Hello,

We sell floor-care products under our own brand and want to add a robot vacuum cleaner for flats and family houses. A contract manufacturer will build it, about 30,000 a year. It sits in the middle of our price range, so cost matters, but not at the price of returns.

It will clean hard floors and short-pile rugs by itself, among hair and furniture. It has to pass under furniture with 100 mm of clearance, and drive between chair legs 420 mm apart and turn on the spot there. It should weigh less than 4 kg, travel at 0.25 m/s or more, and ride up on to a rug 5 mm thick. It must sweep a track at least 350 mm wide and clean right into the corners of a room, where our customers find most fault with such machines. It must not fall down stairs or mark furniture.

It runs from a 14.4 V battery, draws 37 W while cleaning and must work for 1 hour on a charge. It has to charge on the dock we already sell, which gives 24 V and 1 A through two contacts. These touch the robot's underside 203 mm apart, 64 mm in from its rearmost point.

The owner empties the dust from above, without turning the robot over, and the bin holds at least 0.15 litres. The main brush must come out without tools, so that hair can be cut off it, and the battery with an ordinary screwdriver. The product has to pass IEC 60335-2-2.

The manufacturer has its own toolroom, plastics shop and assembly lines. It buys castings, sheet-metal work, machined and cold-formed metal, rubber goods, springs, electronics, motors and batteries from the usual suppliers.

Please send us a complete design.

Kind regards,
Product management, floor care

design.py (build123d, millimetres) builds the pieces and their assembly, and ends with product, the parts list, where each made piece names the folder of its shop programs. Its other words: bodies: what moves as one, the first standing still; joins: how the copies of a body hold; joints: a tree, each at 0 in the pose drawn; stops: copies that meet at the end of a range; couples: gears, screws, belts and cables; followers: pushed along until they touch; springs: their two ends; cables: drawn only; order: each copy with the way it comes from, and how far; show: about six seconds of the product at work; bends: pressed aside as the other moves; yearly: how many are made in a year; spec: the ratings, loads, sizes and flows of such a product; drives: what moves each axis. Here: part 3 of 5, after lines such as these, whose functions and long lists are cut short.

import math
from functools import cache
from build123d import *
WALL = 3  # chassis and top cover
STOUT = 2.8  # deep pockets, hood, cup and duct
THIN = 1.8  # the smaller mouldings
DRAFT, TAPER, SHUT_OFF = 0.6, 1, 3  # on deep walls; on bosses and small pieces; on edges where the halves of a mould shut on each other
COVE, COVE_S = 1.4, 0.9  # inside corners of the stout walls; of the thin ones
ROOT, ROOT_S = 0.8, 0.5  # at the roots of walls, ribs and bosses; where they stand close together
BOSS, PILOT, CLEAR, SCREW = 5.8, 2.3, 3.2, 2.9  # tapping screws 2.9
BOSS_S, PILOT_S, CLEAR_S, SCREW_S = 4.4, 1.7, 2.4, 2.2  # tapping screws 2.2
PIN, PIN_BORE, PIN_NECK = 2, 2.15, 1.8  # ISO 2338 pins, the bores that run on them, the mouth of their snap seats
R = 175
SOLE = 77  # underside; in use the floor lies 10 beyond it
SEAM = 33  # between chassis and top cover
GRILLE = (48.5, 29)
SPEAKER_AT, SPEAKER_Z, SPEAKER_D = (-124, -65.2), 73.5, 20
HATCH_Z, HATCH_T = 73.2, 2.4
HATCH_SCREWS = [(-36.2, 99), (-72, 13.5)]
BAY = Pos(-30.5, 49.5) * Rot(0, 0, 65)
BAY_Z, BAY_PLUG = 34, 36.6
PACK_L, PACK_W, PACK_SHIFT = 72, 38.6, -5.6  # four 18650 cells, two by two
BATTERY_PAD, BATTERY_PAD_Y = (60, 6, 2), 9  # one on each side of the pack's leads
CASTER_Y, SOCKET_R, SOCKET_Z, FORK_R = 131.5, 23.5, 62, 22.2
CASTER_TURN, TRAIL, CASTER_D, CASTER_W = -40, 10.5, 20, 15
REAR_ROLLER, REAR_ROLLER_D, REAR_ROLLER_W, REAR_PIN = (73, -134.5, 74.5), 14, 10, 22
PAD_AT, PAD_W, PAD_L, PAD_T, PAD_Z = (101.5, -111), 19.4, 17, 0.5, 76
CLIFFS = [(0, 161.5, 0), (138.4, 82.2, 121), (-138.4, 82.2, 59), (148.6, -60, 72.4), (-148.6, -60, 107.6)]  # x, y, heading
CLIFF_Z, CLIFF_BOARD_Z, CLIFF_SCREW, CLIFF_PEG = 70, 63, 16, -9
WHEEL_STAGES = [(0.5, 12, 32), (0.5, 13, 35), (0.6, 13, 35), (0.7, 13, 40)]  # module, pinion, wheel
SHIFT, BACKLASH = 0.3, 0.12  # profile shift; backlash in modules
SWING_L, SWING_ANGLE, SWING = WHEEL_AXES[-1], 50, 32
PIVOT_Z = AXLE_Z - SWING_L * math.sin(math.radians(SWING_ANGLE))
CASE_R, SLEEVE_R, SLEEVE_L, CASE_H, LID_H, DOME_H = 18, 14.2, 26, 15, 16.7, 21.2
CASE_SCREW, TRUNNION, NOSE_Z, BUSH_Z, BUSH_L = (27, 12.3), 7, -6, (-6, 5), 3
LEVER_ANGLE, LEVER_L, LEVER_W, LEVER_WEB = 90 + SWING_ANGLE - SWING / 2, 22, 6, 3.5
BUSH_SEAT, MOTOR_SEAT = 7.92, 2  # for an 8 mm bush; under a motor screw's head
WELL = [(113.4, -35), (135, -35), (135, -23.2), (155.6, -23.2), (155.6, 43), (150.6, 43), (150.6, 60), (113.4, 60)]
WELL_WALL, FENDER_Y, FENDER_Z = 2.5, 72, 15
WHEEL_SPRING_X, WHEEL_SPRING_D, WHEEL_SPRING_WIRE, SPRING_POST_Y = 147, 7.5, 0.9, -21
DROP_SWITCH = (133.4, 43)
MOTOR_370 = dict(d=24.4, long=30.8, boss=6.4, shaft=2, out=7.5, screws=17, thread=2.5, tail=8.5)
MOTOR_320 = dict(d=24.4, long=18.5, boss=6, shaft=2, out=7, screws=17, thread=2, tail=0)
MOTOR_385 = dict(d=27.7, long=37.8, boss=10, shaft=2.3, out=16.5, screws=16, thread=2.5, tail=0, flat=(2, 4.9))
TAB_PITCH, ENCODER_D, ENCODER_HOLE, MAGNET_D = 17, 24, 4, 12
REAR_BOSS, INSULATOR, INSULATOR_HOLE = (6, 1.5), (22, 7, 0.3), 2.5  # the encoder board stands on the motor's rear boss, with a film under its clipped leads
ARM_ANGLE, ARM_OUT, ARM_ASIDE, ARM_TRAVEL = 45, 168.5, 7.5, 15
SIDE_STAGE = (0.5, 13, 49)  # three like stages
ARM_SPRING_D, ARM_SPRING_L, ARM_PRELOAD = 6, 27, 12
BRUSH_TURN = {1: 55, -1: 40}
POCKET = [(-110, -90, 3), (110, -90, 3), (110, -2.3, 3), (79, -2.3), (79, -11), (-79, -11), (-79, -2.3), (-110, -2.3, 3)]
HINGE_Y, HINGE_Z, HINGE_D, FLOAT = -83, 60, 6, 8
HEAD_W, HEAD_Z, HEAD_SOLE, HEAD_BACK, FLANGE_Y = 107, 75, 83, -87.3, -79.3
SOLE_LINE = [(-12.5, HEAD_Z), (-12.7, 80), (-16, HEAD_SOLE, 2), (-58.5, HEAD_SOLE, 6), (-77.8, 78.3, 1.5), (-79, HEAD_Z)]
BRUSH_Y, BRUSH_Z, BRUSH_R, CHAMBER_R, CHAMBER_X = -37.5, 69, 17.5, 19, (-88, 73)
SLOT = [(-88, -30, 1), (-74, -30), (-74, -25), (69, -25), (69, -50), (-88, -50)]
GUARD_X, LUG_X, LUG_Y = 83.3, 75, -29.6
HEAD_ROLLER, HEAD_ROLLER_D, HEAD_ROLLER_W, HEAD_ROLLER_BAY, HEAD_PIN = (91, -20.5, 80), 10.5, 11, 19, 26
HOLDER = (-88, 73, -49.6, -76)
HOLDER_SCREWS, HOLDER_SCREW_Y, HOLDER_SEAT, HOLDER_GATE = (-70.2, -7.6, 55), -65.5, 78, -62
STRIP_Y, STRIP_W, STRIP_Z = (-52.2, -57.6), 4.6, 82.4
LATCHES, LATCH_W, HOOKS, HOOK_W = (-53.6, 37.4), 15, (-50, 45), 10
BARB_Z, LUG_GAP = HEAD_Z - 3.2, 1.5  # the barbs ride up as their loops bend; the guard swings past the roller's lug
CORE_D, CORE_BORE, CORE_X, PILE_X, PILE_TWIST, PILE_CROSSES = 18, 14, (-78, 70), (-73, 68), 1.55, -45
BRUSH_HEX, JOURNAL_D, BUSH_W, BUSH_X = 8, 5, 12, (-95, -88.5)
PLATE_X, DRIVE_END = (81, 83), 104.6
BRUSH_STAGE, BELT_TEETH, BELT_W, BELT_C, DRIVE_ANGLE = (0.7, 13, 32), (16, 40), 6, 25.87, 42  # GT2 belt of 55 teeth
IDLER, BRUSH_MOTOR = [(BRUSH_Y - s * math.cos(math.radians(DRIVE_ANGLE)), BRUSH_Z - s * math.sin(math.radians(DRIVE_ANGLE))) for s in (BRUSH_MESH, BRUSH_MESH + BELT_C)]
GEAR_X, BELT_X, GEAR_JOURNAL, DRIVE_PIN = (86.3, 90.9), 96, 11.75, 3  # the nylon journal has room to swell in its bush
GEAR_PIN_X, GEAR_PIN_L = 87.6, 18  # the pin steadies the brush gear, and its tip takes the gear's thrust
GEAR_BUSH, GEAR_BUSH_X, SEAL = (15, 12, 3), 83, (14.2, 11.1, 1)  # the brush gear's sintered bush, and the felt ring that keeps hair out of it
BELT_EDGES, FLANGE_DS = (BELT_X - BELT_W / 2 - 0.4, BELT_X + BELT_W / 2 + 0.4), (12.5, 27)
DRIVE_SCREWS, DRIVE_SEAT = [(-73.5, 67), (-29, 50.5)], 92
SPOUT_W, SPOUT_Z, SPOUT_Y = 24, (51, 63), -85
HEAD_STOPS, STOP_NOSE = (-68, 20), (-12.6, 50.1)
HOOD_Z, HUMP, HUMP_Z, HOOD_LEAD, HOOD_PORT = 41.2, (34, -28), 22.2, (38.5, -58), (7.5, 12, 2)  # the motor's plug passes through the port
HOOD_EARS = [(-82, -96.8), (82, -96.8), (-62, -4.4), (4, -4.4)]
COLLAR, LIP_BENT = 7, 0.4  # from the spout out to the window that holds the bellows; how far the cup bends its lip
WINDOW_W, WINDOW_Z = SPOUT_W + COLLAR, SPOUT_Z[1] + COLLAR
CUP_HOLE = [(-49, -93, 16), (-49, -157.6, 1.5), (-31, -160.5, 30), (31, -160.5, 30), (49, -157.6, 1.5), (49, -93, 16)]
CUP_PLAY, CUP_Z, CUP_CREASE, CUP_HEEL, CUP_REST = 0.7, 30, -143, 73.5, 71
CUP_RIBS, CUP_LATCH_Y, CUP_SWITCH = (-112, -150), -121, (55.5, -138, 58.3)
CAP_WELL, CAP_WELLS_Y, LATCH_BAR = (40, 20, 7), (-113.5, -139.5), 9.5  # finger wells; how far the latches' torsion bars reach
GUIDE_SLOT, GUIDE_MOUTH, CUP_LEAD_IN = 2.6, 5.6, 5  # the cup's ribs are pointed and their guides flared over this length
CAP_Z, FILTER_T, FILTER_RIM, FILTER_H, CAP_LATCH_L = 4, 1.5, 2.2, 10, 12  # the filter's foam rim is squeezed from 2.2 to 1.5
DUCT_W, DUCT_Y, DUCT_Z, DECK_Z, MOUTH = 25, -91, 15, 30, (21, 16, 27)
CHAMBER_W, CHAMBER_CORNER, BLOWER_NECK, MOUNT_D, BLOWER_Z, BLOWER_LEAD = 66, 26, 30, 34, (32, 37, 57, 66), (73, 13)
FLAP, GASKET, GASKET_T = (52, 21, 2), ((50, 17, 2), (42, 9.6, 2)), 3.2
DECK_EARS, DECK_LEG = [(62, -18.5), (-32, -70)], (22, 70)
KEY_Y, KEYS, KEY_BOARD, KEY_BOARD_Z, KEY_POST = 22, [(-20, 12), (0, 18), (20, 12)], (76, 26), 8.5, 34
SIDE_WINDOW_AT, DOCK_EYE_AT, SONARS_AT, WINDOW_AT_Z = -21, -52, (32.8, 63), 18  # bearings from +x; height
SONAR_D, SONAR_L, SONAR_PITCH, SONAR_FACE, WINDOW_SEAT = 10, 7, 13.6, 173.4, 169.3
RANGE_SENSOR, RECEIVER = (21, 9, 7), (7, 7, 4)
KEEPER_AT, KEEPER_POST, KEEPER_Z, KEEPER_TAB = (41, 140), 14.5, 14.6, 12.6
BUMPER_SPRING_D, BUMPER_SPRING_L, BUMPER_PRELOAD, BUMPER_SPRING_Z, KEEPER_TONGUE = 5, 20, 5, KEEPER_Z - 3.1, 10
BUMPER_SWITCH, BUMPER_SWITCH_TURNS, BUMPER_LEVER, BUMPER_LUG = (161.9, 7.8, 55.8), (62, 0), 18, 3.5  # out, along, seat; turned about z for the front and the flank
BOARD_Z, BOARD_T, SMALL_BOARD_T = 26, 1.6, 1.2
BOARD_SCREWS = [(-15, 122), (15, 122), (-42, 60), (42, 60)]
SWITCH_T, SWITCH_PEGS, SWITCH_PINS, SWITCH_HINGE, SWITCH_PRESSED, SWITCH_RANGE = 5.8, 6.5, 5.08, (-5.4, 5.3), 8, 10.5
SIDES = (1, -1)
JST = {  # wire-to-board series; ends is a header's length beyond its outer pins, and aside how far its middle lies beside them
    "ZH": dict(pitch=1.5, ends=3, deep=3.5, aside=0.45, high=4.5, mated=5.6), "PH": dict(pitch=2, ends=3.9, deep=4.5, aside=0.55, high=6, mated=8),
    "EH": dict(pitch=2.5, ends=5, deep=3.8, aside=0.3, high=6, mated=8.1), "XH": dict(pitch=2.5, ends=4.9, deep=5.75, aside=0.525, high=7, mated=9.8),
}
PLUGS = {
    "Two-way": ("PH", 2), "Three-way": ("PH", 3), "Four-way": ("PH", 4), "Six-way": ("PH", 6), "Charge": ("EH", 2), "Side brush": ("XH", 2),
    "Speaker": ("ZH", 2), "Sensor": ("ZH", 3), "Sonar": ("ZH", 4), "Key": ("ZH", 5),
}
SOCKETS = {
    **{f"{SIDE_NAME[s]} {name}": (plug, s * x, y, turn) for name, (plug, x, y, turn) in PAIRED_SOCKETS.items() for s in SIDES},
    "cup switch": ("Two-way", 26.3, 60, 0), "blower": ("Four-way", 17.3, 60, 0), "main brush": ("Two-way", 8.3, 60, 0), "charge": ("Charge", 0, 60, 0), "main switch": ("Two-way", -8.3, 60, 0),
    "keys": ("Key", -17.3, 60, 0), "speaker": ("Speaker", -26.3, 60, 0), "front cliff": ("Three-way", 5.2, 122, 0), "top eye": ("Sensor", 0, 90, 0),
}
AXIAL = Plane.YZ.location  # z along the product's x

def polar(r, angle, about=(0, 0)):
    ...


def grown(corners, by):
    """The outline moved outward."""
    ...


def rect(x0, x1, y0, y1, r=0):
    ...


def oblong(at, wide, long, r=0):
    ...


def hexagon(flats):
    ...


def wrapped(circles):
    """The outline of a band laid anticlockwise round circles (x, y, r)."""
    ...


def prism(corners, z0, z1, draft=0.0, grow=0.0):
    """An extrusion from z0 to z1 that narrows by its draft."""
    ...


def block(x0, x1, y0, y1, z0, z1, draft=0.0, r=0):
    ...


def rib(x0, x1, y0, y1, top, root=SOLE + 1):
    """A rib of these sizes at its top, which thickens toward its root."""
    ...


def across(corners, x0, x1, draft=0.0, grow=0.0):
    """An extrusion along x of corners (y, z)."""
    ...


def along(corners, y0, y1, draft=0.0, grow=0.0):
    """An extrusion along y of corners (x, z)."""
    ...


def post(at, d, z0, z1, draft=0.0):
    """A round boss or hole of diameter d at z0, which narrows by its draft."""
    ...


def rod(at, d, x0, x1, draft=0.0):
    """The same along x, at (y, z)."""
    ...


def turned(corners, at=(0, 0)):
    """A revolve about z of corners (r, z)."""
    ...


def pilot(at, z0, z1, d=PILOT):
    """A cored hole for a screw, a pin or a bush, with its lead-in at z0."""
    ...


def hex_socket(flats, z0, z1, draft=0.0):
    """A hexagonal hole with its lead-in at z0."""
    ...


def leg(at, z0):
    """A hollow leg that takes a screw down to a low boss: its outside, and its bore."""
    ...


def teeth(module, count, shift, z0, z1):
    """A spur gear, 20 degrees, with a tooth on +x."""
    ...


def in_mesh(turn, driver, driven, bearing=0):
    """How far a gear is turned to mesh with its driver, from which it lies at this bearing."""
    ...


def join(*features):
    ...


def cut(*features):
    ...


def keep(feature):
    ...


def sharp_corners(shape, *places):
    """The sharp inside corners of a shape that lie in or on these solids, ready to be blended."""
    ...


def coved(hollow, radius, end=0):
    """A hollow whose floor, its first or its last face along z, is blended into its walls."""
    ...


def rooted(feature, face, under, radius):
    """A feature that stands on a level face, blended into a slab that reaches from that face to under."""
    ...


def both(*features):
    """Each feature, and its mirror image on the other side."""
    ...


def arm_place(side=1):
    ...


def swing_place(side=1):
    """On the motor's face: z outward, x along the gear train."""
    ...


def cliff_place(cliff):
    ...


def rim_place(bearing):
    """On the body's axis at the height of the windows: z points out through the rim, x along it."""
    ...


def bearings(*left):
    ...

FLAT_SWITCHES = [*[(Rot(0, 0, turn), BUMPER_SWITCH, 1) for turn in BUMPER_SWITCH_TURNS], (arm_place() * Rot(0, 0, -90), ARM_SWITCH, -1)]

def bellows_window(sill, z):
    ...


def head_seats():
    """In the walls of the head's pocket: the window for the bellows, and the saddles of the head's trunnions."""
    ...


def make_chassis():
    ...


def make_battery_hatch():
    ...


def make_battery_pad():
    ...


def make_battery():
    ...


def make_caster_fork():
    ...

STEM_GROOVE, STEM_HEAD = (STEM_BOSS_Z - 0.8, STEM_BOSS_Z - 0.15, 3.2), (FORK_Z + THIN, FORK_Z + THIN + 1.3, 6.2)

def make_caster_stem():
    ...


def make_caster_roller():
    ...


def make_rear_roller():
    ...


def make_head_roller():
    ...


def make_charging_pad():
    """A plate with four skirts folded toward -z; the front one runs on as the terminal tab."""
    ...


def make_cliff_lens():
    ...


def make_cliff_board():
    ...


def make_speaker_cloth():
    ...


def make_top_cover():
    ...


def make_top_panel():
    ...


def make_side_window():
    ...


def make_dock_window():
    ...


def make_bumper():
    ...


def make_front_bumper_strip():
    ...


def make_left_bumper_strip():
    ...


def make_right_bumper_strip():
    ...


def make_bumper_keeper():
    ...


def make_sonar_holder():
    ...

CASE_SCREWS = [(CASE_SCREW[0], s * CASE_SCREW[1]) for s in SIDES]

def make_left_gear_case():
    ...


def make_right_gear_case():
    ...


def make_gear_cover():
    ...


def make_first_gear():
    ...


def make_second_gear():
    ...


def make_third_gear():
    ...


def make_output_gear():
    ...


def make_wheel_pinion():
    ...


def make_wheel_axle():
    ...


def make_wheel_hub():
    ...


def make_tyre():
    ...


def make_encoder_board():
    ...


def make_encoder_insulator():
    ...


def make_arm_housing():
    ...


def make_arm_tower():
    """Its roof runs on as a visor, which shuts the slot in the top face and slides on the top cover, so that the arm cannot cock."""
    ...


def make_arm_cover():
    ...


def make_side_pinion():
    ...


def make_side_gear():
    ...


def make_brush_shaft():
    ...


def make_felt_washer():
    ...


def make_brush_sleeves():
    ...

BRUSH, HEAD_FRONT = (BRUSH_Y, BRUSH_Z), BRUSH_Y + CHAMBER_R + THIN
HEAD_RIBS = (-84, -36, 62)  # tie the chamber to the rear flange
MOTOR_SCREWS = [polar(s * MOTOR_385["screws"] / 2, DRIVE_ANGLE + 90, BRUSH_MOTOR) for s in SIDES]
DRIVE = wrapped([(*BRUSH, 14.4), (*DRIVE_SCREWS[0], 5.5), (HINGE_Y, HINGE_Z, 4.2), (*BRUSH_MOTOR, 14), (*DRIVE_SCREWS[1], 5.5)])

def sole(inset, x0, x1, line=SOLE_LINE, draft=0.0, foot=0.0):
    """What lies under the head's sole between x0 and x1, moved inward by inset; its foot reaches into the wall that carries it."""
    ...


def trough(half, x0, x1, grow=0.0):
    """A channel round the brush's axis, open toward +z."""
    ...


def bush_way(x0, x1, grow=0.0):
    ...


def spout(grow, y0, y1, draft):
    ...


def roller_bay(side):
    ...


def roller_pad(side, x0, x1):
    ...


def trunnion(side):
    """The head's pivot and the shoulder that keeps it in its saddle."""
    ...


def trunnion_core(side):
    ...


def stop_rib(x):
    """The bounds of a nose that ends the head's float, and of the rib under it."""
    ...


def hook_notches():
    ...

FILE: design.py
def make_head_housing():
    x0, x1 = CHAMBER_X
    p0, p1 = PLATE_X
    front = HEAD_FRONT
    under_rim = block(-R, R, -R, R, 0, HEAD_Z)
    with BuildPart() as head:
        join(trough(CHAMBER_R, x0, x1, THIN), bush_way(-HEAD_W + THIN + 0.2, x0, THIN), bush_way(x1, p0 - 1, THIN), spout(THIN + 0.3, BRUSH_Y, SPOUT_Y, DRAFT))
        join(block(-HEAD_W, -HEAD_W + 2.2, HEAD_BACK, LUG_Y, HEAD_Z, HINGE_Z - 4.6, DRAFT), *trunnion(-1))
        join(across([(HEAD_BACK, HEAD_Z), (HEAD_BACK, HEAD_Z - 1.85), (FLANGE_Y, HEAD_Z - 2), (FLANGE_Y, HEAD_Z)], -HEAD_W, DRIVE_END) - across(rect(-R, 0, 0, HEAD_Z - 1.85), p1, R, -DRAFT))
        join(*[block(a, b, HEAD_BACK, HEAD_BACK + THIN, HEAD_Z - 1, HEAD_Z - 4, TAPER) for a, b in ((-HEAD_W + 1, -WINDOW_W), (WINDOW_W, p1))])
        join(*[block(x - 0.9, x + 0.9, FLANGE_Y - 1, BRUSH_Y - 10, HEAD_Z, HEAD_Z - 8, DRAFT) for x in HEAD_RIBS])
        join(*[block(x - HOOK_W / 2 - 3, x + HOOK_W / 2 + 3, front - 1, front + 2.8, HEAD_Z - 2, HEAD_Z) for x in HOOKS])  # the guard's hooks catch here
        join(*[across([(-30, STOP_NOSE[1] - 3), (STOP_NOSE[0], STOP_NOSE[1] - 3), STOP_NOSE, (front + 0.6, STOP_NOSE[1]), (front + 0.3, HEAD_Z), (-30, HEAD_Z)], x - 3, x + 3) & stop_rib(x) for x in HEAD_STOPS])
        keep(under_rim)
        idle_wall = bush_way(-HEAD_W + 1, x0, THIN + 0.5) & block(-R, R, -R, BRUSH_Y + 1, 0, HEAD_Z)
        ribs = [block(x - 2, x + 2, BRUSH_Y - CHAMBER_R - 4, BRUSH_Y, HEAD_Z - 9, HEAD_Z - 0.1) for x in HEAD_RIBS]
        fillet(sharp_corners(head.part, bush_way(x0 - 3, x1 + 3, THIN + 0.5), spout(THIN + 1, BRUSH_Y, SPOUT_Y, 0), idle_wall, *ribs), ROOT)
        # the drive's end: its sole with the roller's lug, and the plate that carries the motor
        lug = block(LUG_X + 0.2, GUARD_X + 1, LUG_Y + 0.2, 0, HEAD_Z, HEAD_SOLE + 1, DRAFT, 3) + block(GUARD_X + 0.2, DRIVE_END, -R, 0, HEAD_Z - 1, HEAD_SOLE + 1)
        join((sole(0, LUG_X, DRIVE_END) - sole(THIN + 0.2, LUG_X + 2, DRIVE_END + 1, draft=-DRAFT)) & lug, roller_pad(1, LUG_X + 1, DRIVE_END))
        plate = (across(DRIVE, p0 - 1, p1) & (under_rim + sole(1, 0, R))) + across(rect(HEAD_BACK, -23, HEAD_Z - 6, HEAD_Z), p0 - 1, p1) + (sole(THIN + 0.15, p0 - 1, p1) & block(0, R, -R, LUG_Y + 4, HEAD_Z, SOLE + 9))
        join(plate & block(p0 - 0.2, R, -R, R, HEAD_Z, 0, DRAFT))
        fillet(sharp_corners(head.part, bush_way(p0 - 1, p0, THIN + 0.5) & block(0, R, -R, R, 0, HEAD_Z - 1)), ROOT)
        join(plate & block(p0 - 0.2, R, -R, R, HEAD_Z, SOLE + 9, TAPER), *[rod(at, 5, p0, p1) for at in MOTOR_SCREWS])
        cut(sole(-0.2, p0 - 1, GUARD_X + 0.2) - sole(THIN + 0.15, p0 - 2, p1) - block(0, R, LUG_Y + 0.2, 0, 0, 90) - under_rim)
        join(sole(1, LUG_X, p0 + 1) & block(p0 - 1.3, R, LUG_Y + 0.6, 0, HEAD_Z, HEAD_SOLE, -TAPER))  # the end wall of the roller's bay
        bosses = [rod(BRUSH, GEAR_BUSH[0] + 3.6, p1, GEAR_X[0] - 0.3, TAPER), rod(IDLER, DRIVE_PIN + 3.6, p1, GEAR_X[0] - 0.5, TAPER), *[rod(at, BOSS_S + 0.4, p1, DRIVE_SEAT, TAPER) for at in DRIVE_SCREWS]]
        join(*bosses)
        fillet(sharp_corners(head.part, *bosses), ROOT)
        chamber = trough(CHAMBER_R, x0, x1)
        cut(chamber.fillet(COVE_S, [edge for edge in chamber.edges() if abs((edge % 0.5).X) < 0.5 and edge.center().Z < HEAD_Z]))
        cut(coved(bush_way(-HEAD_W + 2.2, x0 + 2), COVE_S), bush_way(x1 - 2, p0 - 0.4), spout(0, BRUSH_Y - 1, SPOUT_Y - 1, -DRAFT) & block(-R, R, -R, BRUSH_Y - 5, 0, 90), roller_bay(1))
        cut(prism(oblong((-HEAD_ROLLER[0], HEAD_ROLLER[1]), HEAD_ROLLER_BAY, 8), HEAD_Z - 0.8, HEAD_Z + 1))
        cut(*hook_notches())
        cut(*[block(x - 12.5, x + 12.5, FLANGE_Y - 5.5, FLANGE_Y + 1, HEAD_Z - 0.6, HEAD_Z + 1, 0, 1) for x in LATCHES])  # finger room
        cut(AXIAL * pilot(BRUSH, GEAR_X[0] - 0.3, GEAR_BUSH_X, GEAR_BUSH[0] - 0.08), rod(BRUSH, SEAL[0], GEAR_BUSH_X - SEAL[2], GEAR_BUSH_X + 1), trunnion_core(-1))
        cut(rod(BRUSH, GEAR_BUSH[1] + 0.15, p0 - 0.5, 90, -TAPER), rod(IDLER, DRIVE_PIN - 0.03, p0 + 1, 90), rod(BRUSH_MOTOR, MOTOR_385["boss"] + 0.1, p0 - 1, 90))
        cut(*[rod(at, 2.8, p0 - 1, 90) for at in MOTOR_SCREWS], *[rod(at, PILOT_S, p1, DRIVE_SEAT + 1) for at in DRIVE_SCREWS])
    return head.part


def make_drive_cover():
    p1 = PLATE_X[1]
    room = sole(THIN, p1 - 1, DRIVE_END + 1, draft=DRAFT) + block(0, R, FLANGE_Y + 0.2, R, 0, HEAD_Z) + block(0, R, -R, R, 0, HEAD_Z - 2.2)
    with BuildPart() as cover:
        join(across(DRIVE, DRIVE_END + 0.1, p1, DRAFT))
        cut(AXIAL * coved(prism(DRIVE, p1 - 1, DRIVE_END, DRAFT, -1.7), COVE_S, -1))
        keep(room)
        cut(across(rect(BRUSH_Y - 9.5, BRUSH_Y + 7.5, HEAD_Z + 1, HEAD_SOLE), p1 - 1, DRIVE_END + 0.1, TAPER))  # here the sole shuts the drive
        join(across(DRIVE, DRIVE_END + 0.1, HEAD_W - 0.4) & block(0, R, -R, R, 0, HEAD_Z), sole(0, DRIVE_END + 0.1, HEAD_W - 0.4, draft=25, foot=1), across(rect(HEAD_BACK, -13, HEAD_Z - 10, HEAD_Z), DRIVE_END + 0.1, HEAD_W - 0.4))
        join(*trunnion(1), *[rod(at, 8.8, HEAD_W - 1, DRIVE_SEAT, TAPER) for at in DRIVE_SCREWS])
        bosses = [rod(at, DRIVE_PIN + 3.4, HEAD_W - 1, BELT_X + 4.7, DRAFT) for at in (IDLER, BRUSH)]
        join(*bosses)
        fillet(sharp_corners(cover.part, *bosses), ROOT_S)
        join(rod(BRUSH_MOTOR, 3.6, HEAD_W - 1, BELT_EDGES[1] + 1.6, TAPER))  # keeps the motor's pulley on its shaft
        cut(rod(IDLER, DRIVE_PIN + 0.05, p1, DRIVE_END + 0.4), rod(BRUSH, DRIVE_PIN - 0.03, p1, GEAR_PIN_X + GEAR_PIN_L), trunnion_core(1))
        cut(*[rod(at, 5, HEAD_W, DRIVE_SEAT + 1.5, DRAFT) + rod(at, CLEAR_S, p1, HEAD_W) for at in DRIVE_SCREWS])
    return cover.part


GUARD_LINE = [(-16.6, HEAD_Z), (-17.2, 78), (-22.6, HEAD_SOLE, 2), *SOLE_LINE[3:]]

def guard_hull(inset):
    """The guard's outside, moved inward by inset; the strip holder lies in a recess of it."""
    x0, x1, y0, y1 = HOLDER
    body = sole(inset, -HEAD_W, GUARD_X + 1, GUARD_LINE) + (sole(inset, -HEAD_W, 0) & block(-R, -LUG_X - inset, -R, R, HEAD_Z - 9, 90, TAPER))
    body &= along([(-HEAD_W, HEAD_Z - 9), (-HEAD_W + 0.4, 80, 2), (-103.5, HEAD_SOLE + 0.5, 2), (R, HEAD_SOLE + 0.5), (R, HEAD_Z - 9)], -R, R, 0, -inset)
    return body - (block(x0 - 0.2 - inset, x1 + 0.2 + inset, y1 - 0.2 - inset, y0 + 1 + inset, 70, 90) - sole(inset + 1.6, -R, R))


def latch_sides(x):
    return block(x - LATCH_W / 2, x + LATCH_W / 2, -R, 0, 79.5, 60, SHUT_OFF)


def latch_loop(x):
    """A U-shaped spring latch, whose barb catches under the housing's flange; its sloping face draws the guard home."""
    y = FLANGE_Y + 0.2
    loop = [(-68.6, 78.4), (-69, 66, 3), (y + 0.1, 66, 3), (y, BARB_Z - 2.5), (y - 1, BARB_Z - 0.4), (y - 1, BARB_Z), (y, BARB_Z + 1), (y + 0.1, 79), (y + 1.3, 79), (y + 1.5, 67.3, 1.7), (-70.3, 67.3, 1.7), (-70, 78.4)]
    return across(loop, x - LATCH_W, x + LATCH_W) & latch_sides(x)


def brush_way():
    return rod(BRUSH, 2 * BRUSH_R + 1.6, PILE_X[0] - 1, PILE_X[1] + 1)


def make_brush_guard():
    front = HEAD_FRONT
    with BuildPart() as guard:
        join(guard_hull(0))
        cut(guard_hull(1.6))
        y0, y1, floor = BRUSH_Y - CHAMBER_R - THIN, BRUSH_Y - CHAMBER_R, HEAD_SOLE - 3.2
        rear = [(y0, HEAD_Z), (y1, HEAD_Z), (y1 + 0.06, floor - 0.1, ROOT), (y1 + 1.6, floor + 0.1), (y0 - 1.8, floor + 0.1), (y0 - 1.8, floor - 0.2), (y0 - 0.06, floor - 0.25, ROOT)]
        walls = [across(rear, *CHAMBER_X), roller_pad(-1, LUG_X + 0.5, HEAD_W - 1)]
        walls += [block(x, x + 1.6, -58, LUG_Y, HEAD_Z, HEAD_SOLE, -DRAFT) for x in (BUSH_X[1] - 2.6, CHAMBER_X[1])]
        walls += [block(BUSH_X[0] - 1.9, BUSH_X[0] - 0.3, BRUSH_Y - 5, BRUSH_Y + 5, BRUSH_Z, HEAD_SOLE, -DRAFT)]  # drops behind the brush's bush
        join(*[w & (guard_hull(0.5) + block(-R, R, -60, -28, 0, HEAD_Z + 1)) for w in walls], *[post((x, HOLDER_SCREW_Y), BOSS, HOLDER_SEAT + 1, HOLDER_SEAT - 9, TAPER) for x in HOLDER_SCREWS])
        join(*[post((x, HOLDER_SCREW_Y), 11.4, HOLDER_SEAT - 1.4, HEAD_SOLE) & guard_hull(0.5) for x in HOLDER_SCREWS])
        cut(block(GUARD_X, R, -R, R, 0, 90), block(LUG_X, R, LUG_Y - LUG_GAP, 0, 0, 90, 0, 3), prism(SLOT, HEAD_Z, 90), brush_way(), roller_bay(-1))
        cut(*[block(x - LATCH_W / 2 - 1, x + LATCH_W / 2 + 1, -R, -70, 60, 90) for x in LATCHES])
        cut(prism(oblong((HOLDER[0], HOLDER_GATE), 1.4, 3), HEAD_SOLE - 2.2, 90, -TAPER))  # clears the scar of the strip holder's gate
        join(*[latch_loop(x) for x in LATCHES])
        join(*[across([(front - 1.6, HEAD_Z + 1), (front - 1.5, 70.6), (front, 70.6), (front + 0.9, 72.5), (front + 0.9, HEAD_Z - 2.05), (front + 0.2, HEAD_Z - 2.05), (front + 0.1, HEAD_Z), (front - 0.1, HEAD_Z + 1)], x - HOOK_W / 2, x + HOOK_W / 2) for x in HOOKS])
        cut(*[post((x, HOLDER_SCREW_Y), 8.8, HOLDER_SEAT, 90) + post((x, HOLDER_SCREW_Y), PILOT + 0.1, HOLDER_SEAT, 60, DRAFT) for x in HOLDER_SCREWS])
    return guard.part


def make_strip_holder():
    x0, x1, y0, y1 = HOLDER
    with BuildPart() as holder:
        join(sole(0, x0, x1) - sole(1.6, -R, R))
        keep(block(x0, x1, y1, y0 - 0.5, 70, 90, 0, 1))
        join(*[post((x, HOLDER_SCREW_Y), 8.6, HOLDER_SEAT, 90) & sole(0.5, -R, R) for x in HOLDER_SCREWS])
        cut(block(x0 + 0.5 - 1, x1 + 1, STRIP_Y[1] - STRIP_W / 2, y0 + 1, STRIP_Z, 90), *[block(x - LATCH_W / 2 - 1, x + LATCH_W / 2 + 1, -R, -70, 60, 90) for x in LATCHES])
        cut(*[post((x, HOLDER_SCREW_Y), 6.2, HOLDER_SEAT + 1.1, 90, -3) + post((x, HOLDER_SCREW_Y), CLEAR, 60, 90) for x in HOLDER_SCREWS])
    return holder.part


def make_wiping_strip():
    with BuildPart() as strip:
        join(across([(-STRIP_W / 2 + 0.2, 0), (STRIP_W / 2 - 0.2, 0), (STRIP_W / 2 + 0.2, 3.4, 1.4), (-STRIP_W / 2 - 0.2, 3.4, 1.4)], HOLDER[0] + 0.5, HOLDER[1] - 0.5))
    return strip.part


HUMP_PLAN = rect(HUMP[0], POCKET[1][0] - 0.25, POCKET[0][1] + 0.25, HUMP[1], 3)


def hood_hull(inset):
    """The hood's outside, moved inward by inset; its hump covers the brush's motor and belt. A whole wall further in it is the hollow, whose corners are round."""
    rooms = [prism(POCKET, HINGE_Z + inset, HOOD_Z + inset, DRAFT, STOUT - inset), prism(HUMP_PLAN, HOOD_Z + 5, HUMP_Z + inset, DRAFT, STOUT - inset)]
    box, hump = [coved(room, COVE) if inset == STOUT else room for room in rooms]
    return box + hump


def hood_seats():
    return [bellows_window(HOOD_Z + STOUT, HINGE_Z + 1), *head_seats()[1:]]


def make_head_hood():
    posts = [post(at, BOSS, DECK_Z, HOOD_Z + 1, -DRAFT) for at in DECK_EARS]
    with BuildPart() as hood:
        join(hood_hull(0), *[prism(oblong(at, 8, 11.5, 2), HINGE_Z - THIN, HINGE_Z) for at in HOOD_EARS], *posts)
        fillet(sharp_corners(hood.part, *posts, *both(post(POCKET[4], 3 * STOUT, HOOD_Z + 3, HINGE_Z - 3))), COVE_S)
        hump = prism(HUMP_PLAN, HOOD_Z + 5, HUMP_Z, DRAFT, STOUT) & block(-R, R, -R, R, 0, HOOD_Z + 1)
        join(rooted(hump, HOOD_Z, HOOD_Z + 1, COVE) & prism(POCKET, HINGE_Z, HUMP_Z + 5, DRAFT, STOUT))
        cut(hood_hull(STOUT), *both(block(WELL[0][0] - WELL_WALL + 0.1, R, WELL[0][1] - WELL_WALL - 0.3, R, HINGE_Z + 1, 0, -DRAFT)))
        join(*[rib(x - 1, x + 1, BRUSH_Y - 4, BRUSH_Y + 4, BRUSH_Z - CHAMBER_R - THIN, HOOD_Z + 1) for x in HEAD_STOPS])  # the head rests on these when it is in
        cut(*hood_seats())
        cut(*[post(at, CLEAR, HINGE_Z - 3, HINGE_Z + 1) for at in HOOD_EARS], *[pilot(at, DECK_Z, HOOD_Z) for at in DECK_EARS], prism(oblong(HOOD_LEAD, *HOOD_PORT), HUMP_Z - 1, HUMP_Z + 3))
    return hood.part


CUP_FACE = CUP_HOLE[0][1] - CUP_PLAY


def bellows_hull(share):
    """A sleeve stretched over the spout, a flare, a collar, and a thin lip that the cup bends aside; moved through this share of their wall."""
    wall, root = POCKET[0][1], CUP_FACE + 0.85
    rings = [(SPOUT_Y + 4, THIN + 0.3, 0.9), (SPOUT_Y, THIN + 0.3, 0.9), (wall, COLLAR, 1.1), (root, COLLAR, 0.9), (root - 1.3, COLLAR + 0.9, 0.9)]  # y, outside, wall
    rings = [(y, out - thick * share) for y, out, thick in rings]
    return [spout(a, y0, y1, math.degrees(math.atan((a - b) / (y0 - y1)))) for (y0, a), (y1, b) in zip(rings, rings[1:])]


def past_lip():
    """The lip ends parallel to the cup's drafted face."""
    return across([(CUP_FACE - LIP_BENT, SOLE), (-R, SOLE), (-R, CUP_Z), (CUP[0][1] - LIP_BENT, CUP_Z)], -CUP_W, CUP_W)


def make_bellows():
    with BuildPart() as bellows:
        join(*bellows_hull(0))
        cut(*bellows_hull(1), past_lip())
    return bellows.part


# ======== main brush and its drive: z along the axis ========
def make_brush_core():
    with BuildPart() as core:
        with BuildSketch(Plane.XY.offset(CORE_X[0])):
            Circle(CORE_D / 2)
            Circle(CORE_BORE / 2, mode=Mode.SUBTRACT)
        extrude(amount=CORE_X[1] - CORE_X[0])
    return core.part


def make_pile_row():
    long = PILE_X[1] - PILE_X[0]
    root, tip = [[Vector(*polar(r, a * k), PILE_X[0]) for k in (-1, 0, 1)] for r, a in ((CORE_D / 2 + 0.02, 20), (BRUSH_R, 19))]
    section = Face(Wire([Edge.make_three_point_arc(*root), Edge.make_line(root[2], tip[2]), Edge.make_three_point_arc(*tip[::-1]), Edge.make_line(tip[0], root[0])]))
    with BuildPart() as row:
        join(Solid.extrude_linear_with_rotation(section, (0, 0, PILE_X[0]), (0, 0, long), PILE_TWIST * long))
    return row.part


def plug(end, way):
    """Closes the core at this end; way points out of it."""
    return post((0, 0), CORE_D + 2, end, end + 2 * way) + post((0, 0), CORE_BORE - 0.05, end, end - 6 * way, TAPER) - post((0, 0), CORE_BORE - 3.6, end - 7 * way, end, TAPER)


def make_drive_plug():
    with BuildPart() as drive:
        root, tip = PLATE_X[0] - 0.8, GEAR_X[0] - 0.3
        join(plug(CORE_X[1], 1), post((0, 0), BRUSH_HEX + 1.8, CORE_X[1] + 1, root, DRAFT), prism(hexagon(BRUSH_HEX), root, tip, DRAFT))
        chamfer(drive.faces().sort_by(Axis.Z)[-1].edges(), 0.4)
        cut(post((0, 0), BRUSH_HEX - 3, CORE_X[1] - 1, GEAR_X[0] - 2.3, TAPER))
    return drive.part


def make_idle_plug():
    with BuildPart() as idle:
        join(plug(CORE_X[0], -1), post((0, 0), JOURNAL_D + 3, CORE_X[0] - 1, BUSH_X[1] + 0.3, TAPER), post((0, 0), JOURNAL_D + 0.1, BUSH_X[1] + 1, BUSH_X[0] + 0.3, TAPER))
        cut(post((0, 0), JOURNAL_D - 0.6, CORE_X[0] + 1, BUSH_X[1] + 2.3, TAPER), post((0, 0), 1.8, BUSH_X[0], CORE_X[0], TAPER))
    return idle.part


def make_brush_bush():
    with BuildPart() as bush:
        join(prism(oblong((0, 0), BUSH_W, BUSH_W, 3), *BUSH_X, DRAFT))
        Hole(JOURNAL_D / 2 + 0.15, 2 * R)
    return bush.part


def make_brush_gear():
    with BuildPart() as gear:
        join(teeth(*BRUSH_STAGE[::2], -SHIFT, *GEAR_X), post((0, 0), GEAR_JOURNAL, PLATE_X[0] + 0.2, GEAR_X[0]))
        cut(post((0, 0), 17, GEAR_X[1], GEAR_X[0] + 2, 1) - post((0, 0), 7, 0, R), hex_socket(BRUSH_HEX + 0.12, PLATE_X[0] + 0.2, GEAR_X[0], DRAFT), pilot((0, 0), GEAR_X[1], GEAR_PIN_X - 0.15, DRIVE_PIN + 0.15))
    return gear.part


def make_brush_seal():
    with BuildPart() as seal:
        with BuildSketch():
            Circle(SEAL[0] / 2)
            Circle(SEAL[1] / 2, mode=Mode.SUBTRACT)
        extrude(amount=SEAL[2])
    return seal.part


def pulley_teeth(count):
    """The rim of a GT2 pulley, with a groove on +x."""
    outer = count / math.pi - 0.254
    with BuildPart() as rim:
        with BuildSketch(Plane.XY.offset(BELT_EDGES[0])):
            Circle(outer)
            with PolarLocations(outer - 0.15, count):
                Circle(0.66, mode=Mode.SUBTRACT)
        extrude(amount=BELT_EDGES[1] - BELT_EDGES[0])
    return rim.part


def make_idler_pulley():
    flange = BELT_EDGES[0]
    with BuildPart() as idler:
        join(pulley_teeth(BELT_TEETH[1]), post((0, 0), FLANGE_DS[1], flange - 1, flange), teeth(*BRUSH_STAGE[:2], SHIFT, GEAR_X[0] - 0.3, flange - 1))
        pocket = post((0, 0), 20, BELT_X + 5, flange + 0.8, 1)
        cut(pocket)
        join(post((0, 0), 6.6, flange, BELT_X + 4.5, DRAFT))
        fillet(sharp_corners(idler.part, pocket), COVE_S)
        Hole(DRIVE_PIN / 2 + 0.075, 2 * R)
    return idler.part


def make_motor_pulley():
    flange, shaft = BELT_EDGES[1], MOTOR_385["shaft"]
    with BuildPart() as pulley:
        join(pulley_teeth(BELT_TEETH[0]), post((0, 0), FLANGE_DS[0], flange, flange + 1))
        cut(post((0, 0), shaft - 0.04, 0, R) & block(-shaft, MOTOR_385["flat"][0] - shaft / 2, -shaft, shaft, 0, R))
    return pulley.part


def make_belt():
    """Round the motor's pulley at the origin and the idler on +x."""
    small, large = [n / math.pi for n in BELT_TEETH]
    band = wrapped([(0, 0, small), (BELT_C, 0, large)])
    with BuildPart() as belt:  # its teeth are left off
        join(prism(band, -BELT_W / 2, BELT_W / 2, 0, 0.376))
        cut(prism(band, -BELT_W, BELT_W, 0, -0.254))
    return belt.part


# ======== dust cup, duct and blower ========
CUP = [(x, y, max(r, 2.5)) for x, y, r in grown(CUP_HOLE, -CUP_PLAY + (SOLE - CUP_Z) * math.tan(math.radians(DRAFT)))]  # at its rim
CUP_W = CUP[4][0]


def cup_hull(inset):
    lead_in = [(CUP_FACE + 5, CUP_Z - 9), (CUP_FACE + 5, SOLE - 9), (CUP_FACE - 1, SOLE)]  # rides over the seals
    heel = across([(-R, CUP_Z - 9), *lead_in, (CUP_CREASE, SOLE, 8), (CUP_HOLE[2][1], CUP_HEEL), (-R, CUP_HEEL - 3)], -R, R, 0, -inset)
    return prism([(x, y, max(r, inset + 2)) for x, y, r in CUP], CUP_Z - inset, SOLE + 1, DRAFT, -inset) & heel


def cup_rib(y):
    """Stands on the chassis; its end is pointed."""
    plan, knee = rect(CUP_W - 2, CUP_W + 4.6, y - 1.2, y + 1.2), CUP_REST - CUP_LEAD_IN
    return prism(plan, CUP_Z, knee, DRAFT) + prism(plan, knee, CUP_REST, 4, (CUP_Z - knee) * math.tan(math.radians(DRAFT)))


def make_dust_cup():
    sx, sy, sz = CUP_SWITCH
    with BuildPart() as cup:
        join(cup_hull(0))
        join(*both(*[cup_rib(y) for y in CUP_RIBS], block(CUP_W - 2, CUP_W + 1.4, CUP_LATCH_Y - 6, CUP_LATCH_Y + 6, CUP_Z, CUP_Z + 2)))
        join(*both(*[block(CUP_W - 2, CUP_W + 3, CUP_LATCH_Y + s * 3.35, CUP_LATCH_Y + s * 6, CUP_Z, CUP_Z + 2) for s in SIDES]))  # cheeks locate the cap by its latches
        join(block(CUP_W - 2, sx + 1.2, sy + 3.6, sy + 6, CUP_Z, sz - 6.32, DRAFT))  # presses the cup switch
        cut(cup_hull(STOUT))
        fillet(sharp_corners(cup.part, cup_hull(STOUT)), COVE)
        cut(spout(-1, CUP_FACE + 2, CUP_FACE - 4, 1))
    return cup.part


def make_cup_flap():
    with BuildPart() as flap:  # glued along its upper edge only: the air lifts it, and it keeps the dust in when the blower stops
        with BuildSketch():
            RectangleRounded(*FLAP)
        extrude(amount=0.5)
    return flap.part


CAP_RIM = CUP_Z - FILTER_T
CAP_WELLS = [oblong((0, y), *CAP_WELL) for y in CAP_WELLS_Y]


def cap_hull(inset):
    return prism([(x, y, max(r, inset + 2)) for x, y, r in CUP], CAP_RIM + inset, CAP_Z + inset, DRAFT, -inset)


def cap_latch_sides(end, lean):
    """A latch is widest under its torsion bars."""
    return block(0, R, CUP_LATCH_Y - 3.8, CUP_LATCH_Y + 3.8, CAP_RIM - CAP_LATCH_L + 2.5, end, lean)


def make_cup_cap():
    """Each latch rocks on two torsion bars: a pinch on the tabs above them lifts both barbs."""
    out, root = CUP_W + 1.5, CAP_RIM - CAP_LATCH_L
    hook = [(out + 0.3, CAP_Z + 1.5), (out + 1.5, CAP_Z + 1.5), (out + 1.75, CAP_RIM), (out + 1.6, CUP_Z + 5), (out, CUP_Z + 5), (out - 0.8, CUP_Z + 2.8), (out - 0.8, CUP_Z + 2.05), (out, CUP_Z + 2.05)]
    latch = [along(hook, CUP_LATCH_Y - 4, CUP_LATCH_Y + 4) & cap_latch_sides(*half) for half in ((0, TAPER), (SEAM + 5, SHUT_OFF))]
    with BuildPart() as cap:
        join(cap_hull(0))
        join(*both(*latch, block(out + 0.3, out + 1.5, CUP_LATCH_Y - LATCH_BAR - 1, CUP_LATCH_Y + LATCH_BAR + 1, root + 2.5, root, TAPER)))
        join(*both(*[block(CUP_W - 1, out + 1.7, CUP_LATCH_Y + s * LATCH_BAR, CUP_LATCH_Y + s * (LATCH_BAR + 2.5), root + 2.5, root, TAPER) for s in SIDES]))
        cut(coved(cap_hull(STOUT), COVE))
        wells = [prism(well, CAP_Z + 1, CAP_Z + 12 + THIN, 2, THIN) for well in CAP_WELLS]
        join(*wells)
        fillet(sharp_corners(cap.part, *wells), COVE_S)
        cut(*[coved(prism(well, CAP_Z - 1, CAP_Z + 12, 2), COVE_S, -1) for well in CAP_WELLS], along(rect(-MOUTH[0] + 1, MOUTH[0] - 1, MOUTH[1] + 0.5, MOUTH[2] - 1, 2), CUP_FACE + 2, CUP_FACE - 4, 1))
    return cap.part


def make_filter():
    plan = [(x, y, max(r, 5)) for x, y, r in CUP]
    pleats = [(-CUP_W + 3 * k, CUP_Z + (FILTER_H - 1 if k % 2 else -0.3)) for k in range(34)]
    with BuildPart() as cartridge:
        join(prism(plan, (CAP_RIM + CUP_Z - FILTER_RIM) / 2, (CAP_RIM + CUP_Z + FILTER_RIM) / 2), prism(plan, CUP_Z, CUP_Z + FILTER_H, 1, -STOUT - 0.2))
        cut(prism(plan, 0, SOLE, 0, -4.6))
        join(along(pleats + [(x, z + 1) for x, z in pleats[::-1]], -R, 0) & prism(plan, 0, SOLE, 0, -4))
    return cartridge.part


DUCT = [(-DUCT_W, DUCT_Y), (DUCT_W, DUCT_Y), (DUCT_W, -36, 15), (*polar(34, 5, GRILLE), 22), (*polar(34, 95, GRILLE), 22), (-DUCT_W, -24, 30)]


def duct_mouth(z0, z1):
    return block(-MOUTH[0], MOUTH[0], DUCT_Y - 1, DUCT_Y + 3, z0, z1)


def make_duct():
    floor = DECK_Z - 2
    with BuildPart() as duct:
        join(prism(oblong(GRILLE, CHAMBER_W + 4, CHAMBER_W + 4, CHAMBER_CORNER + 2), floor, DECK_Z), prism(DUCT, DECK_Z, DUCT_Z, DRAFT), post(GRILLE, MOUNT_D + 3.6, DECK_Z, DECK_Z + 5, 1))
        fillet(sharp_corners(duct.part, post(GRILLE, MOUNT_D + 4, DECK_Z, DECK_Z + 1), prism(DUCT, floor - 1, floor, 0, 1)), COVE_S)
        join(*[prism(wrapped([(*at, 5.5), (*root, 5.5)]), floor, DECK_Z) for at, root in zip((*DECK_EARS, DECK_LEG), ((56, 2), (-20, -70), (28, 56)))], leg(DECK_LEG, DECK_Z)[0], post(BOARD_SCREWS[3], BOSS, BOARD_Z, DECK_Z - 1, -DRAFT))
        join(post(BOARD_SCREWS[3], BOSS_S - 0.4, DECK_Z, DECK_Z + 1.5))
        cut(coved(prism([(x, y, r[0] if r else 4.2) for x, y, *r in DUCT], DUCT_Z - 1, floor, DRAFT, -STOUT + 0.2), COVE, -1), duct_mouth(DUCT_Z - 1, MOUTH[2]), coved(post(GRILLE, MOUNT_D, DECK_Z, DECK_Z + 6, -1), COVE_S), post(GRILLE, BLOWER_NECK - 6, 0, SOLE), leg(DECK_LEG, floor)[1])
        cut(*[post(at, CLEAR, 0, SOLE) for at in DECK_EARS], post(BOARD_SCREWS[3], PILOT_S, 0, SOLE))
        cut(block(BLOWER_LEAD[0] - 1.6, R, BLOWER_LEAD[1] - 1.6, BLOWER_LEAD[1] + 1.6, floor - 1, DECK_Z + 1, 0, 1.6))  # the blower's lead is laid in from the side
    return duct.part


def make_duct_lid():
    with BuildPart() as lid:
        join(prism(DUCT, DUCT_Z, DUCT_Z - THIN, 0, -0.15), prism(DUCT, DUCT_Z, DUCT_Z + 1, 0, -STOUT) - prism(DUCT, 0, SOLE, 0, -STOUT - 1.3))
        join(block(-MOUTH[0] + 0.15, MOUTH[0] - 0.15, DUCT_Y + 0.15, DUCT_Y + 3, DUCT_Z, MOUTH[1]))
    return lid.part


def make_duct_gasket():
    with BuildPart() as gasket:
        with BuildSketch():
            RectangleRounded(*GASKET[0])
            RectangleRounded(*GASKET[1], mode=Mode.SUBTRACT)
        extrude(amount=GASKET_T)
    return gasket.part


def make_blower_mount():
    with BuildPart() as mount:
        join(turned([(BLOWER_NECK / 2 - 3, 0), (MOUNT_D / 2 + 0.05, 0, COVE_S + 0.1), (MOUNT_D / 2 + 0.1, 6.5), (BLOWER_NECK / 2 - 0.3, 6.5), (BLOWER_NECK / 2 - 0.3, 2), (BLOWER_NECK / 2 - 3, 2)]))
    return mount.part


# ======== bought parts ========
def make_blower():
    neck, top, base, end = BLOWER_Z
    with BuildPart() as blower:
        join(turned([(0, neck), (BLOWER_NECK / 2, neck), (BLOWER_NECK / 2, top), (29.5, top, 4), (29.5, base, 4), (BLOWER_NECK / 2, base), (BLOWER_NECK / 2, end), (0, end)]), block(14, 29.4, -20, 0, top + 1, base - 1))
        cut(post((0, 0), BLOWER_NECK - 6, neck - 1, top + 3), post((0, 0), 55, top + 1.5, base - 1.5), block(16, 27.4, -30, 0, top + 2.5, base - 2.5), post((0, 0), 3.05, top, end - 2))
    return blower.part


def make_impeller():
    neck, top, base, end = BLOWER_Z
    with BuildPart() as impeller:
        join(post((0, 0), 48, base - 3.5, base - 2), post((0, 0), 3, base - 3, end - 2.1), post((0, 0), 10, base - 3, base - 9, 20))
        join(*[Rot(0, 0, 40 * k) * prism([(11, -0.5), (22, 8), (21.4, 8.8), (10.4, 0.3)], top + 2.5, base - 3) for k in range(9)])
    return impeller.part


def motor_can(d, long, boss, shaft, screws, thread, tail, **_):
    """Its face on z = 0, the can at -z, screw holes along y, terminals along x."""
    with BuildPart() as can:
        join(post((0, 0), d, 0, -long))
        fillet(can.edges().filter_by(GeomType.CIRCLE), 0.9)
        join(post((0, 0), boss, 0, 1.5), post((0, 0), REAR_BOSS[0], -long, -long - REAR_BOSS[1]), *[prism(oblong((s * TAB_PITCH / 2, 0), 0.4, 2), -long, -long - 3.5) for s in SIDES])
        cut(post((0, 0), shaft + 0.04, 2, -long - 2 if tail else -long + 2), *[post((0, s * screws / 2), thread, 1, -3.5) for s in SIDES])
    return can.part


def motor_shaft(long, shaft, out, tail, flat=None, **_):
    with BuildPart() as spindle:
        join(post((0, 0), shaft, out, -long - tail if tail else -long + 2.1))
        chamfer(spindle.edges().filter_by(GeomType.CIRCLE), 0.2)
        if flat:
            cut(block(flat[0] - shaft / 2, shaft, -shaft, shaft, out - flat[1], out))
    return spindle.part


def ring(outer, bore, long):
    with BuildPart() as tube:
        with BuildSketch():
            Circle(outer / 2)
            if bore:
                Circle(bore / 2, mode=Mode.SUBTRACT)
        extrude(amount=long)
    return tube.part


def coil(outer, wire, long):
    return ring(outer, outer - 2 * wire, long)


@cache
def dowel(d, long):
    with BuildPart() as pin:
        join(post((0, 0), d, 0, long))
        chamfer(pin.edges().filter_by(GeomType.CIRCLE), 0.2)
    return pin.part


@cache
def pan_screw(d, long, tapping=True):
    head, high = (1.9 * d, 0.83 * d) if tapping else (2 * d, 0.82 * d)
    tip = [(0.1 * d, -long), (d / 2, -long + 0.8 * d)] if tapping else [(0.38 * d, -long), (d / 2, -long + 0.3)]
    with BuildPart() as screw:
        join(turned([(0, -long), *tip, (d / 2, 0), (head / 2, 0), (head / 2, high, 0.5 * high), (0, high)]))
        cut(*[Rot(0, 0, a) * block(-0.5 * d, 0.5 * d, -0.11 * d, 0.11 * d, 0.4 * high, high + 1) for a in (0, 90)])  # cross recess
    return screw.part


def make_e_clip():
    with BuildPart() as clip:
        join(ring(7, 3.2, 0.6))
        cut(block(-1.4, 1.4, -5, 0, -1, 1))
    return clip.part


def make_switch_case(lug=5):
    """Lies on z = 0, its origin between its mounting holes, the lever at +y."""
    with BuildPart() as case:
        join(block(-6.4, 6.4, -1.5, 5, 0, SWITCH_T), *[block(x - 0.25, x + 0.25, -lug, -1, 2.3, 3.5) for x in (-SWITCH_PINS, 0, SWITCH_PINS)])
        cut(*[post((s * SWITCH_PEGS / 2, 0), 2, -1, 7) for s in SIDES], post(SWITCH_HINGE, 1.3, 1.2, 4.6))
    return case.part


def make_switch_lever(long=10.8):
    with BuildPart() as lever:
        join(post(SWITCH_HINGE, 1.2, 1.3, 4.5), Pos(*SWITCH_HINGE) * Rot(0, 0, 12.5) * block(0, long, -0.15, 0.15, 1.3, 4.5))
    return lever.part


def make_rocker():
    with BuildPart() as rocker:
        join(block(-10.5, 10.5, -7.5, 7.5, 0, 2), block(-9.5, 9.5, -6.35, 6.35, -11, 0), along([(-8.3, 2), (8.3, 2), (8.3, 5), (-8.3, 3)], -5, 5), *both(block(3.1, 3.9, -2.4, 2.4, -17.1, -11)))
    return rocker.part


def make_speaker():
    with BuildPart() as speaker:
        join(turned([(0, -4), (5, -4), (5, -2.5), (7.7, -2.5), (9, -1), (SPEAKER_D / 2, -1), (SPEAKER_D / 2, 0), (8.4, 0), (7.6, -0.5), (3.6, -1.3), (0, -0.5)]))
    return speaker.part


def socket_plan(ways, pitch, ends, deep, **_):
    return oblong((0, 0), (ways - 1) * pitch + ends, deep)


def socket(ways, high, **sizes):
    """An upright wire-to-board header with its key slot, on z = 0."""
    with BuildPart() as header:
        join(prism(socket_plan(ways, **sizes), 0, high))
        cut(prism(socket_plan(ways, **sizes), 1.2, high, 0, -0.5), block(-0.7, 0.7, 0, 9, high / 2, high))
    return header.part


def crimp_plug(ways, high, mated, **sizes):
    with BuildPart() as housing:
        join(prism(socket_plan(ways, **sizes), 1.2, high, 0, -0.48), prism(socket_plan(ways, **sizes), high, mated), block(-0.6, 0.6, 0, sizes["deep"] / 2, high / 2 + 0.2, high))
    return housing.part


def sensor(wide, high, deep):
    """A sensor module whose face lies on z = 0."""
    with BuildPart() as module:
        join(prism(oblong((0, 0), wide, high, 0.5), -deep, 0))
    return module.part


# ======== places ========
FLIP = Rot(180, 0, 0)
SWINGS, ARMS = [swing_place(s) for s in SIDES], [arm_place(s) for s in SIDES]
CASTER = Pos(0, CASTER_Y) * Rot(0, 0, CASTER_TURN)
BRUSH_AXIS, IDLER_AXIS, MOTOR_AXIS = AXIAL * Pos(*BRUSH), AXIAL * Pos(*IDLER), AXIAL * Pos(*BRUSH_MOTOR) * Rot(0, 0, DRIVE_ANGLE)
KEEPERS = [Pos(s * KEEPER_AT[0], KEEPER_AT[1]) for s in SIDES]
SONARS = [rim_place(b) for b in bearings(*SONARS_AT)]
SIDE_EYES, DOCK_EYES = [rim_place(b) for b in bearings(SIDE_WINDOW_AT)], [rim_place(b) for b in bearings(DOCK_EYE_AT)]
KEY_PLACE = Pos(0, KEY_Y, KEY_BOARD_Z + BOARD_T) * Rot(0, 180, 0)
ENCODERS = [swing * Pos(0, 0, -MOTOR_370["long"] - REAR_BOSS[1]) * FLIP * Rot(0, 0, 90 - 90 * s) for s, swing in zip(SIDES, SWINGS)]
SOCKET_AT = {name: Pos(x, y, BOARD_Z - BOARD_T) * Rot(0, 0, turn) * FLIP for name, (_, x, y, turn) in SOCKETS.items()}
SOCKET_NAMES = {plug: [name for name in SOCKETS if SOCKETS[name][0] == plug] for plug in PLUGS}
SOCKET_PLACES = {plug: [SOCKET_AT[name] for name in names] for plug, names in SOCKET_NAMES.items()}


def flat_switch(frame, at, points, side):
    """On its stand, the right one turned over as the left one's mirror image."""
    origin, along_lever, facing = [Vector(side * v.X, v.Y, v.Z) for v in [(frame * Pos(at) * Pos(*step)).position for step in ((0, 0), (0, points), (1, 0))]]
    up = (along_lever - origin).cross(facing - origin)
    return Plane(origin - Vector(0, 0, SWITCH_T * (up.Z > 0)), x_dir=along_lever - origin, z_dir=up).location


BUMPER_SWITCHES = [flat_switch(*switch, s) for switch in FLAT_SWITCHES[:2] for s in SIDES]  # front left and right, flank left and right
SWITCHES = [  # wheel drop left and right, side arm left and right, cup; each with how far its lever is pressed
    (Pos(*DROP_SWITCH, FENDER_Z - SWITCH_T), SWITCH_PRESSED),
    (Pos(-DROP_SWITCH[0], DROP_SWITCH[1], FENDER_Z) * Rot(0, 180, 0), SWITCH_PRESSED),
    *[(flat_switch(*FLAT_SWITCHES[2], s), 0) for s in SIDES],
    (Plane((CUP_SWITCH[0] + SWITCH_T / 2, *CUP_SWITCH[1:]), x_dir=(0, 1, 0), z_dir=(-1, 0, 0)).location, SWITCH_PRESSED),
]
WHEEL_TURNS, SIDE_TURNS = [0], [0]
for _, driver, driven in WHEEL_STAGES:
    WHEEL_TURNS.append(in_mesh(WHEEL_TURNS[-1], driver, driven))
for bearing in (0, 180, 0):
    SIDE_TURNS.append(in_mesh(SIDE_TURNS[-1], *SIDE_STAGE[1:], bearing))
WHEELS = [swing * Pos(SWING_L, 0) * Rot(0, 0, WHEEL_TURNS[4]) for swing in SWINGS]
SIDE_RATIO = SIDE_STAGE[2] / SIDE_STAGE[1]
HUB_TURNS = [BRUSH_TURN[s] - (90 - s * (90 - ARM_ANGLE)) for s in SIDES]  # in the arm


def side_turn(k, hub):
    """Shaft k of a side brush's train, 0 the motor's and 3 the brush's, with the brush at this angle."""
    return Rot(0, 0, SIDE_TURNS[k] + (hub - SIDE_TURNS[3]) * (-SIDE_RATIO) ** (3 - k))


def at_rim(points, z):
    return [Pos(s * p[0], p[1], z) for p in points for s in SIDES]


HUBS = [arm * Rot(0, 0, hub) for arm, hub in zip(ARMS, HUB_TURNS)]
PILE_TURN = 90 - PILE_TWIST * (PILE_CROSSES - PILE_X[0])
EYE_Z = PIVOT_Z - LEVER_L * math.cos(math.radians(SWING / 2))  # of the lever that the wheel spring pulls
WHEEL_SPRING_Y, WHEEL_SPRING_L = SPRING_POST_Y + 2.1, 66
CUP_FRONT = Plane((0, CUP[0][1] - STOUT, CUP_Z), x_dir=(1, 0, 0), z_dir=(0, -1, 0)).location * Rot(DRAFT, 0, 0)

if __name__ == "__main__":
    screw, small_screw = pan_screw(SCREW, 9.5), pan_screw(SCREW_S, 6.5)
    motor_screw, side_motor_screw = pan_screw(2.5, 5, False), pan_screw(2, 4, False)

    pad, lens, cliff_board, rear_roller, head_roller, strip = make_charging_pad(), make_cliff_lens(), make_cliff_board(), make_rear_roller(), make_head_roller(), make_wiping_strip()
    gear_cover, wheel_motor, wheel_shaft, wheel_pinion, bush = make_gear_cover(), motor_can(**MOTOR_370), motor_shaft(**MOTOR_370), make_wheel_pinion(), ring(8, 4, BUSH_L)
    first, second, third, output = make_first_gear(), make_second_gear(), make_third_gear(), make_output_gear()
    axle, wheel_hub, tyre, encoder, magnet = make_wheel_axle(), make_wheel_hub(), make_tyre(), make_encoder_board(), ring(MAGNET_D, 1.98, 3)
    arm_housing, arm_tower, arm_cover, side_motor, side_shaft = make_arm_housing(), make_arm_tower(), make_arm_cover(), motor_can(**MOTOR_320), motor_shaft(**MOTOR_320)
    side_pinion, side_gear, brush_shaft, felt, sleeves = make_side_pinion(), make_side_gear(), make_brush_shaft(), make_felt_washer(), make_brush_sleeves()
    pile, mount, keeper, sonar_holder, sonar = make_pile_row(), make_blower_mount(), make_bumper_keeper(), make_sonar_holder(), ring(SONAR_D, 0, SONAR_L)
    side_window, dock_window, range_sensor, receiver = make_side_window(), make_dock_window(), sensor(*RANGE_SENSOR), sensor(*RECEIVER)
    switch, lever, catch = make_switch_case(), make_switch_lever(), dowel(6, 3)
    bumper_switch, bumper_lever, insulator, battery_pad = make_switch_case(BUMPER_LUG), make_switch_lever(BUMPER_LEVER), make_encoder_insulator(), make_battery_pad()
    wheel_spring, arm_spring, bumper_spring = coil(WHEEL_SPRING_D, WHEEL_SPRING_WIRE, WHEEL_SPRING_L), coil(ARM_SPRING_D, 0.4, ARM_SPRING_L), coil(BUMPER_SPRING_D, 0.4, BUMPER_SPRING_L)
    sockets, plugs = [{plug: half(ways, **JST[series]) for plug, (series, ways) in PLUGS.items()} for half in (socket, crimp_plug)]
    assembly = Compound(children=[
        Location() * make_chassis(),  # Chassis-1
        Location() * make_top_cover(),  # Top cover-1
        Location() * make_top_panel(),  # Top panel-1
        Location() * make_bumper(),  # Bumper-1
        Location() * make_front_bumper_strip(),  # Front bumper strip-1
        Location() * make_left_bumper_strip(),  # Left bumper strip-1
        Location() * make_right_bumper_strip(),  # Right bumper strip-1
        Location() * make_battery_hatch(),  # Battery hatch-1
        *[Pos(*at, HATCH_Z + 1.3) * screw for at in HATCH_SCREWS],  # Hatch screw
        BAY * Pos(PACK_SHIFT, 0, BAY_Z + PACK_W / 2) * make_battery(),  # Battery-1
        *[BAY * Pos(PACK_SHIFT, s * BATTERY_PAD_Y, SOLE - HATCH_T - 3) * battery_pad for s in SIDES],  # Battery pad
        *[place * pad for place in at_rim([PAD_AT], PAD_Z)],  # Charging pad
        *[cliff_place(c) * lens for c in CLIFFS],  # Cliff lens
        *[cliff_place(c) * Pos(0, 0, CLIFF_BOARD_Z - SMALL_BOARD_T) * cliff_board for c in CLIFFS],  # Cliff board
        *[cliff_place(c) * Pos(CLIFF_SCREW, 0, CLIFF_BOARD_Z - SMALL_BOARD_T) * FLIP * small_screw for c in CLIFFS],  # Cliff screw
        Pos(*SPEAKER_AT, SPEAKER_Z - WALL) * make_speaker(),  # Loudspeaker-1
        Pos(*SPEAKER_AT, SPEAKER_Z) * make_speaker_cloth(),  # Speaker cloth-1
        # caster and rollers
        CASTER * make_caster_fork(),  # Caster fork-1
        CASTER * make_caster_stem(),  # Caster stem-1
        CASTER * Pos(0, 0, STEM_GROOVE[0] + 0.03) * make_e_clip(),  # Caster clip-1
        CASTER * Pos(0, TRAIL, SOLE) * AXIAL * make_caster_roller(),  # Caster roller-1
        *[place * AXIAL * rear_roller for place in at_rim([REAR_ROLLER], REAR_ROLLER[2])],  # Rear roller
        *[place * AXIAL * Pos(0, 0, -REAR_PIN / 2) * dowel(PIN, REAR_PIN) for place in (*at_rim([REAR_ROLLER], REAR_ROLLER[2]), CASTER * Pos(0, TRAIL, SOLE))],  # Roller pin
        # drive wheels
        SWINGS[0] * make_left_gear_case(),  # Left gear case-1
        SWINGS[1] * make_right_gear_case(),  # Right gear case-1
        *[swing * gear_cover for swing in SWINGS],  # Gear cover
        *[swing * Pos(*at, CASE_H) * small_screw for swing in SWINGS for at in CASE_SCREWS],  # Gear cover screw
        *[swing * wheel_motor for swing in SWINGS],  # Wheel motor
        *[swing * wheel_shaft for swing in SWINGS],  # Wheel motor shaft
        *[swing * Pos(0, s * MOTOR_370["screws"] / 2, MOTOR_SEAT) * motor_screw for swing in SWINGS for s in SIDES],  # Motor screw
        *[swing * Pos(0, 0, THIN + 0.2) * wheel_pinion for swing in SWINGS],  # Wheel pinion
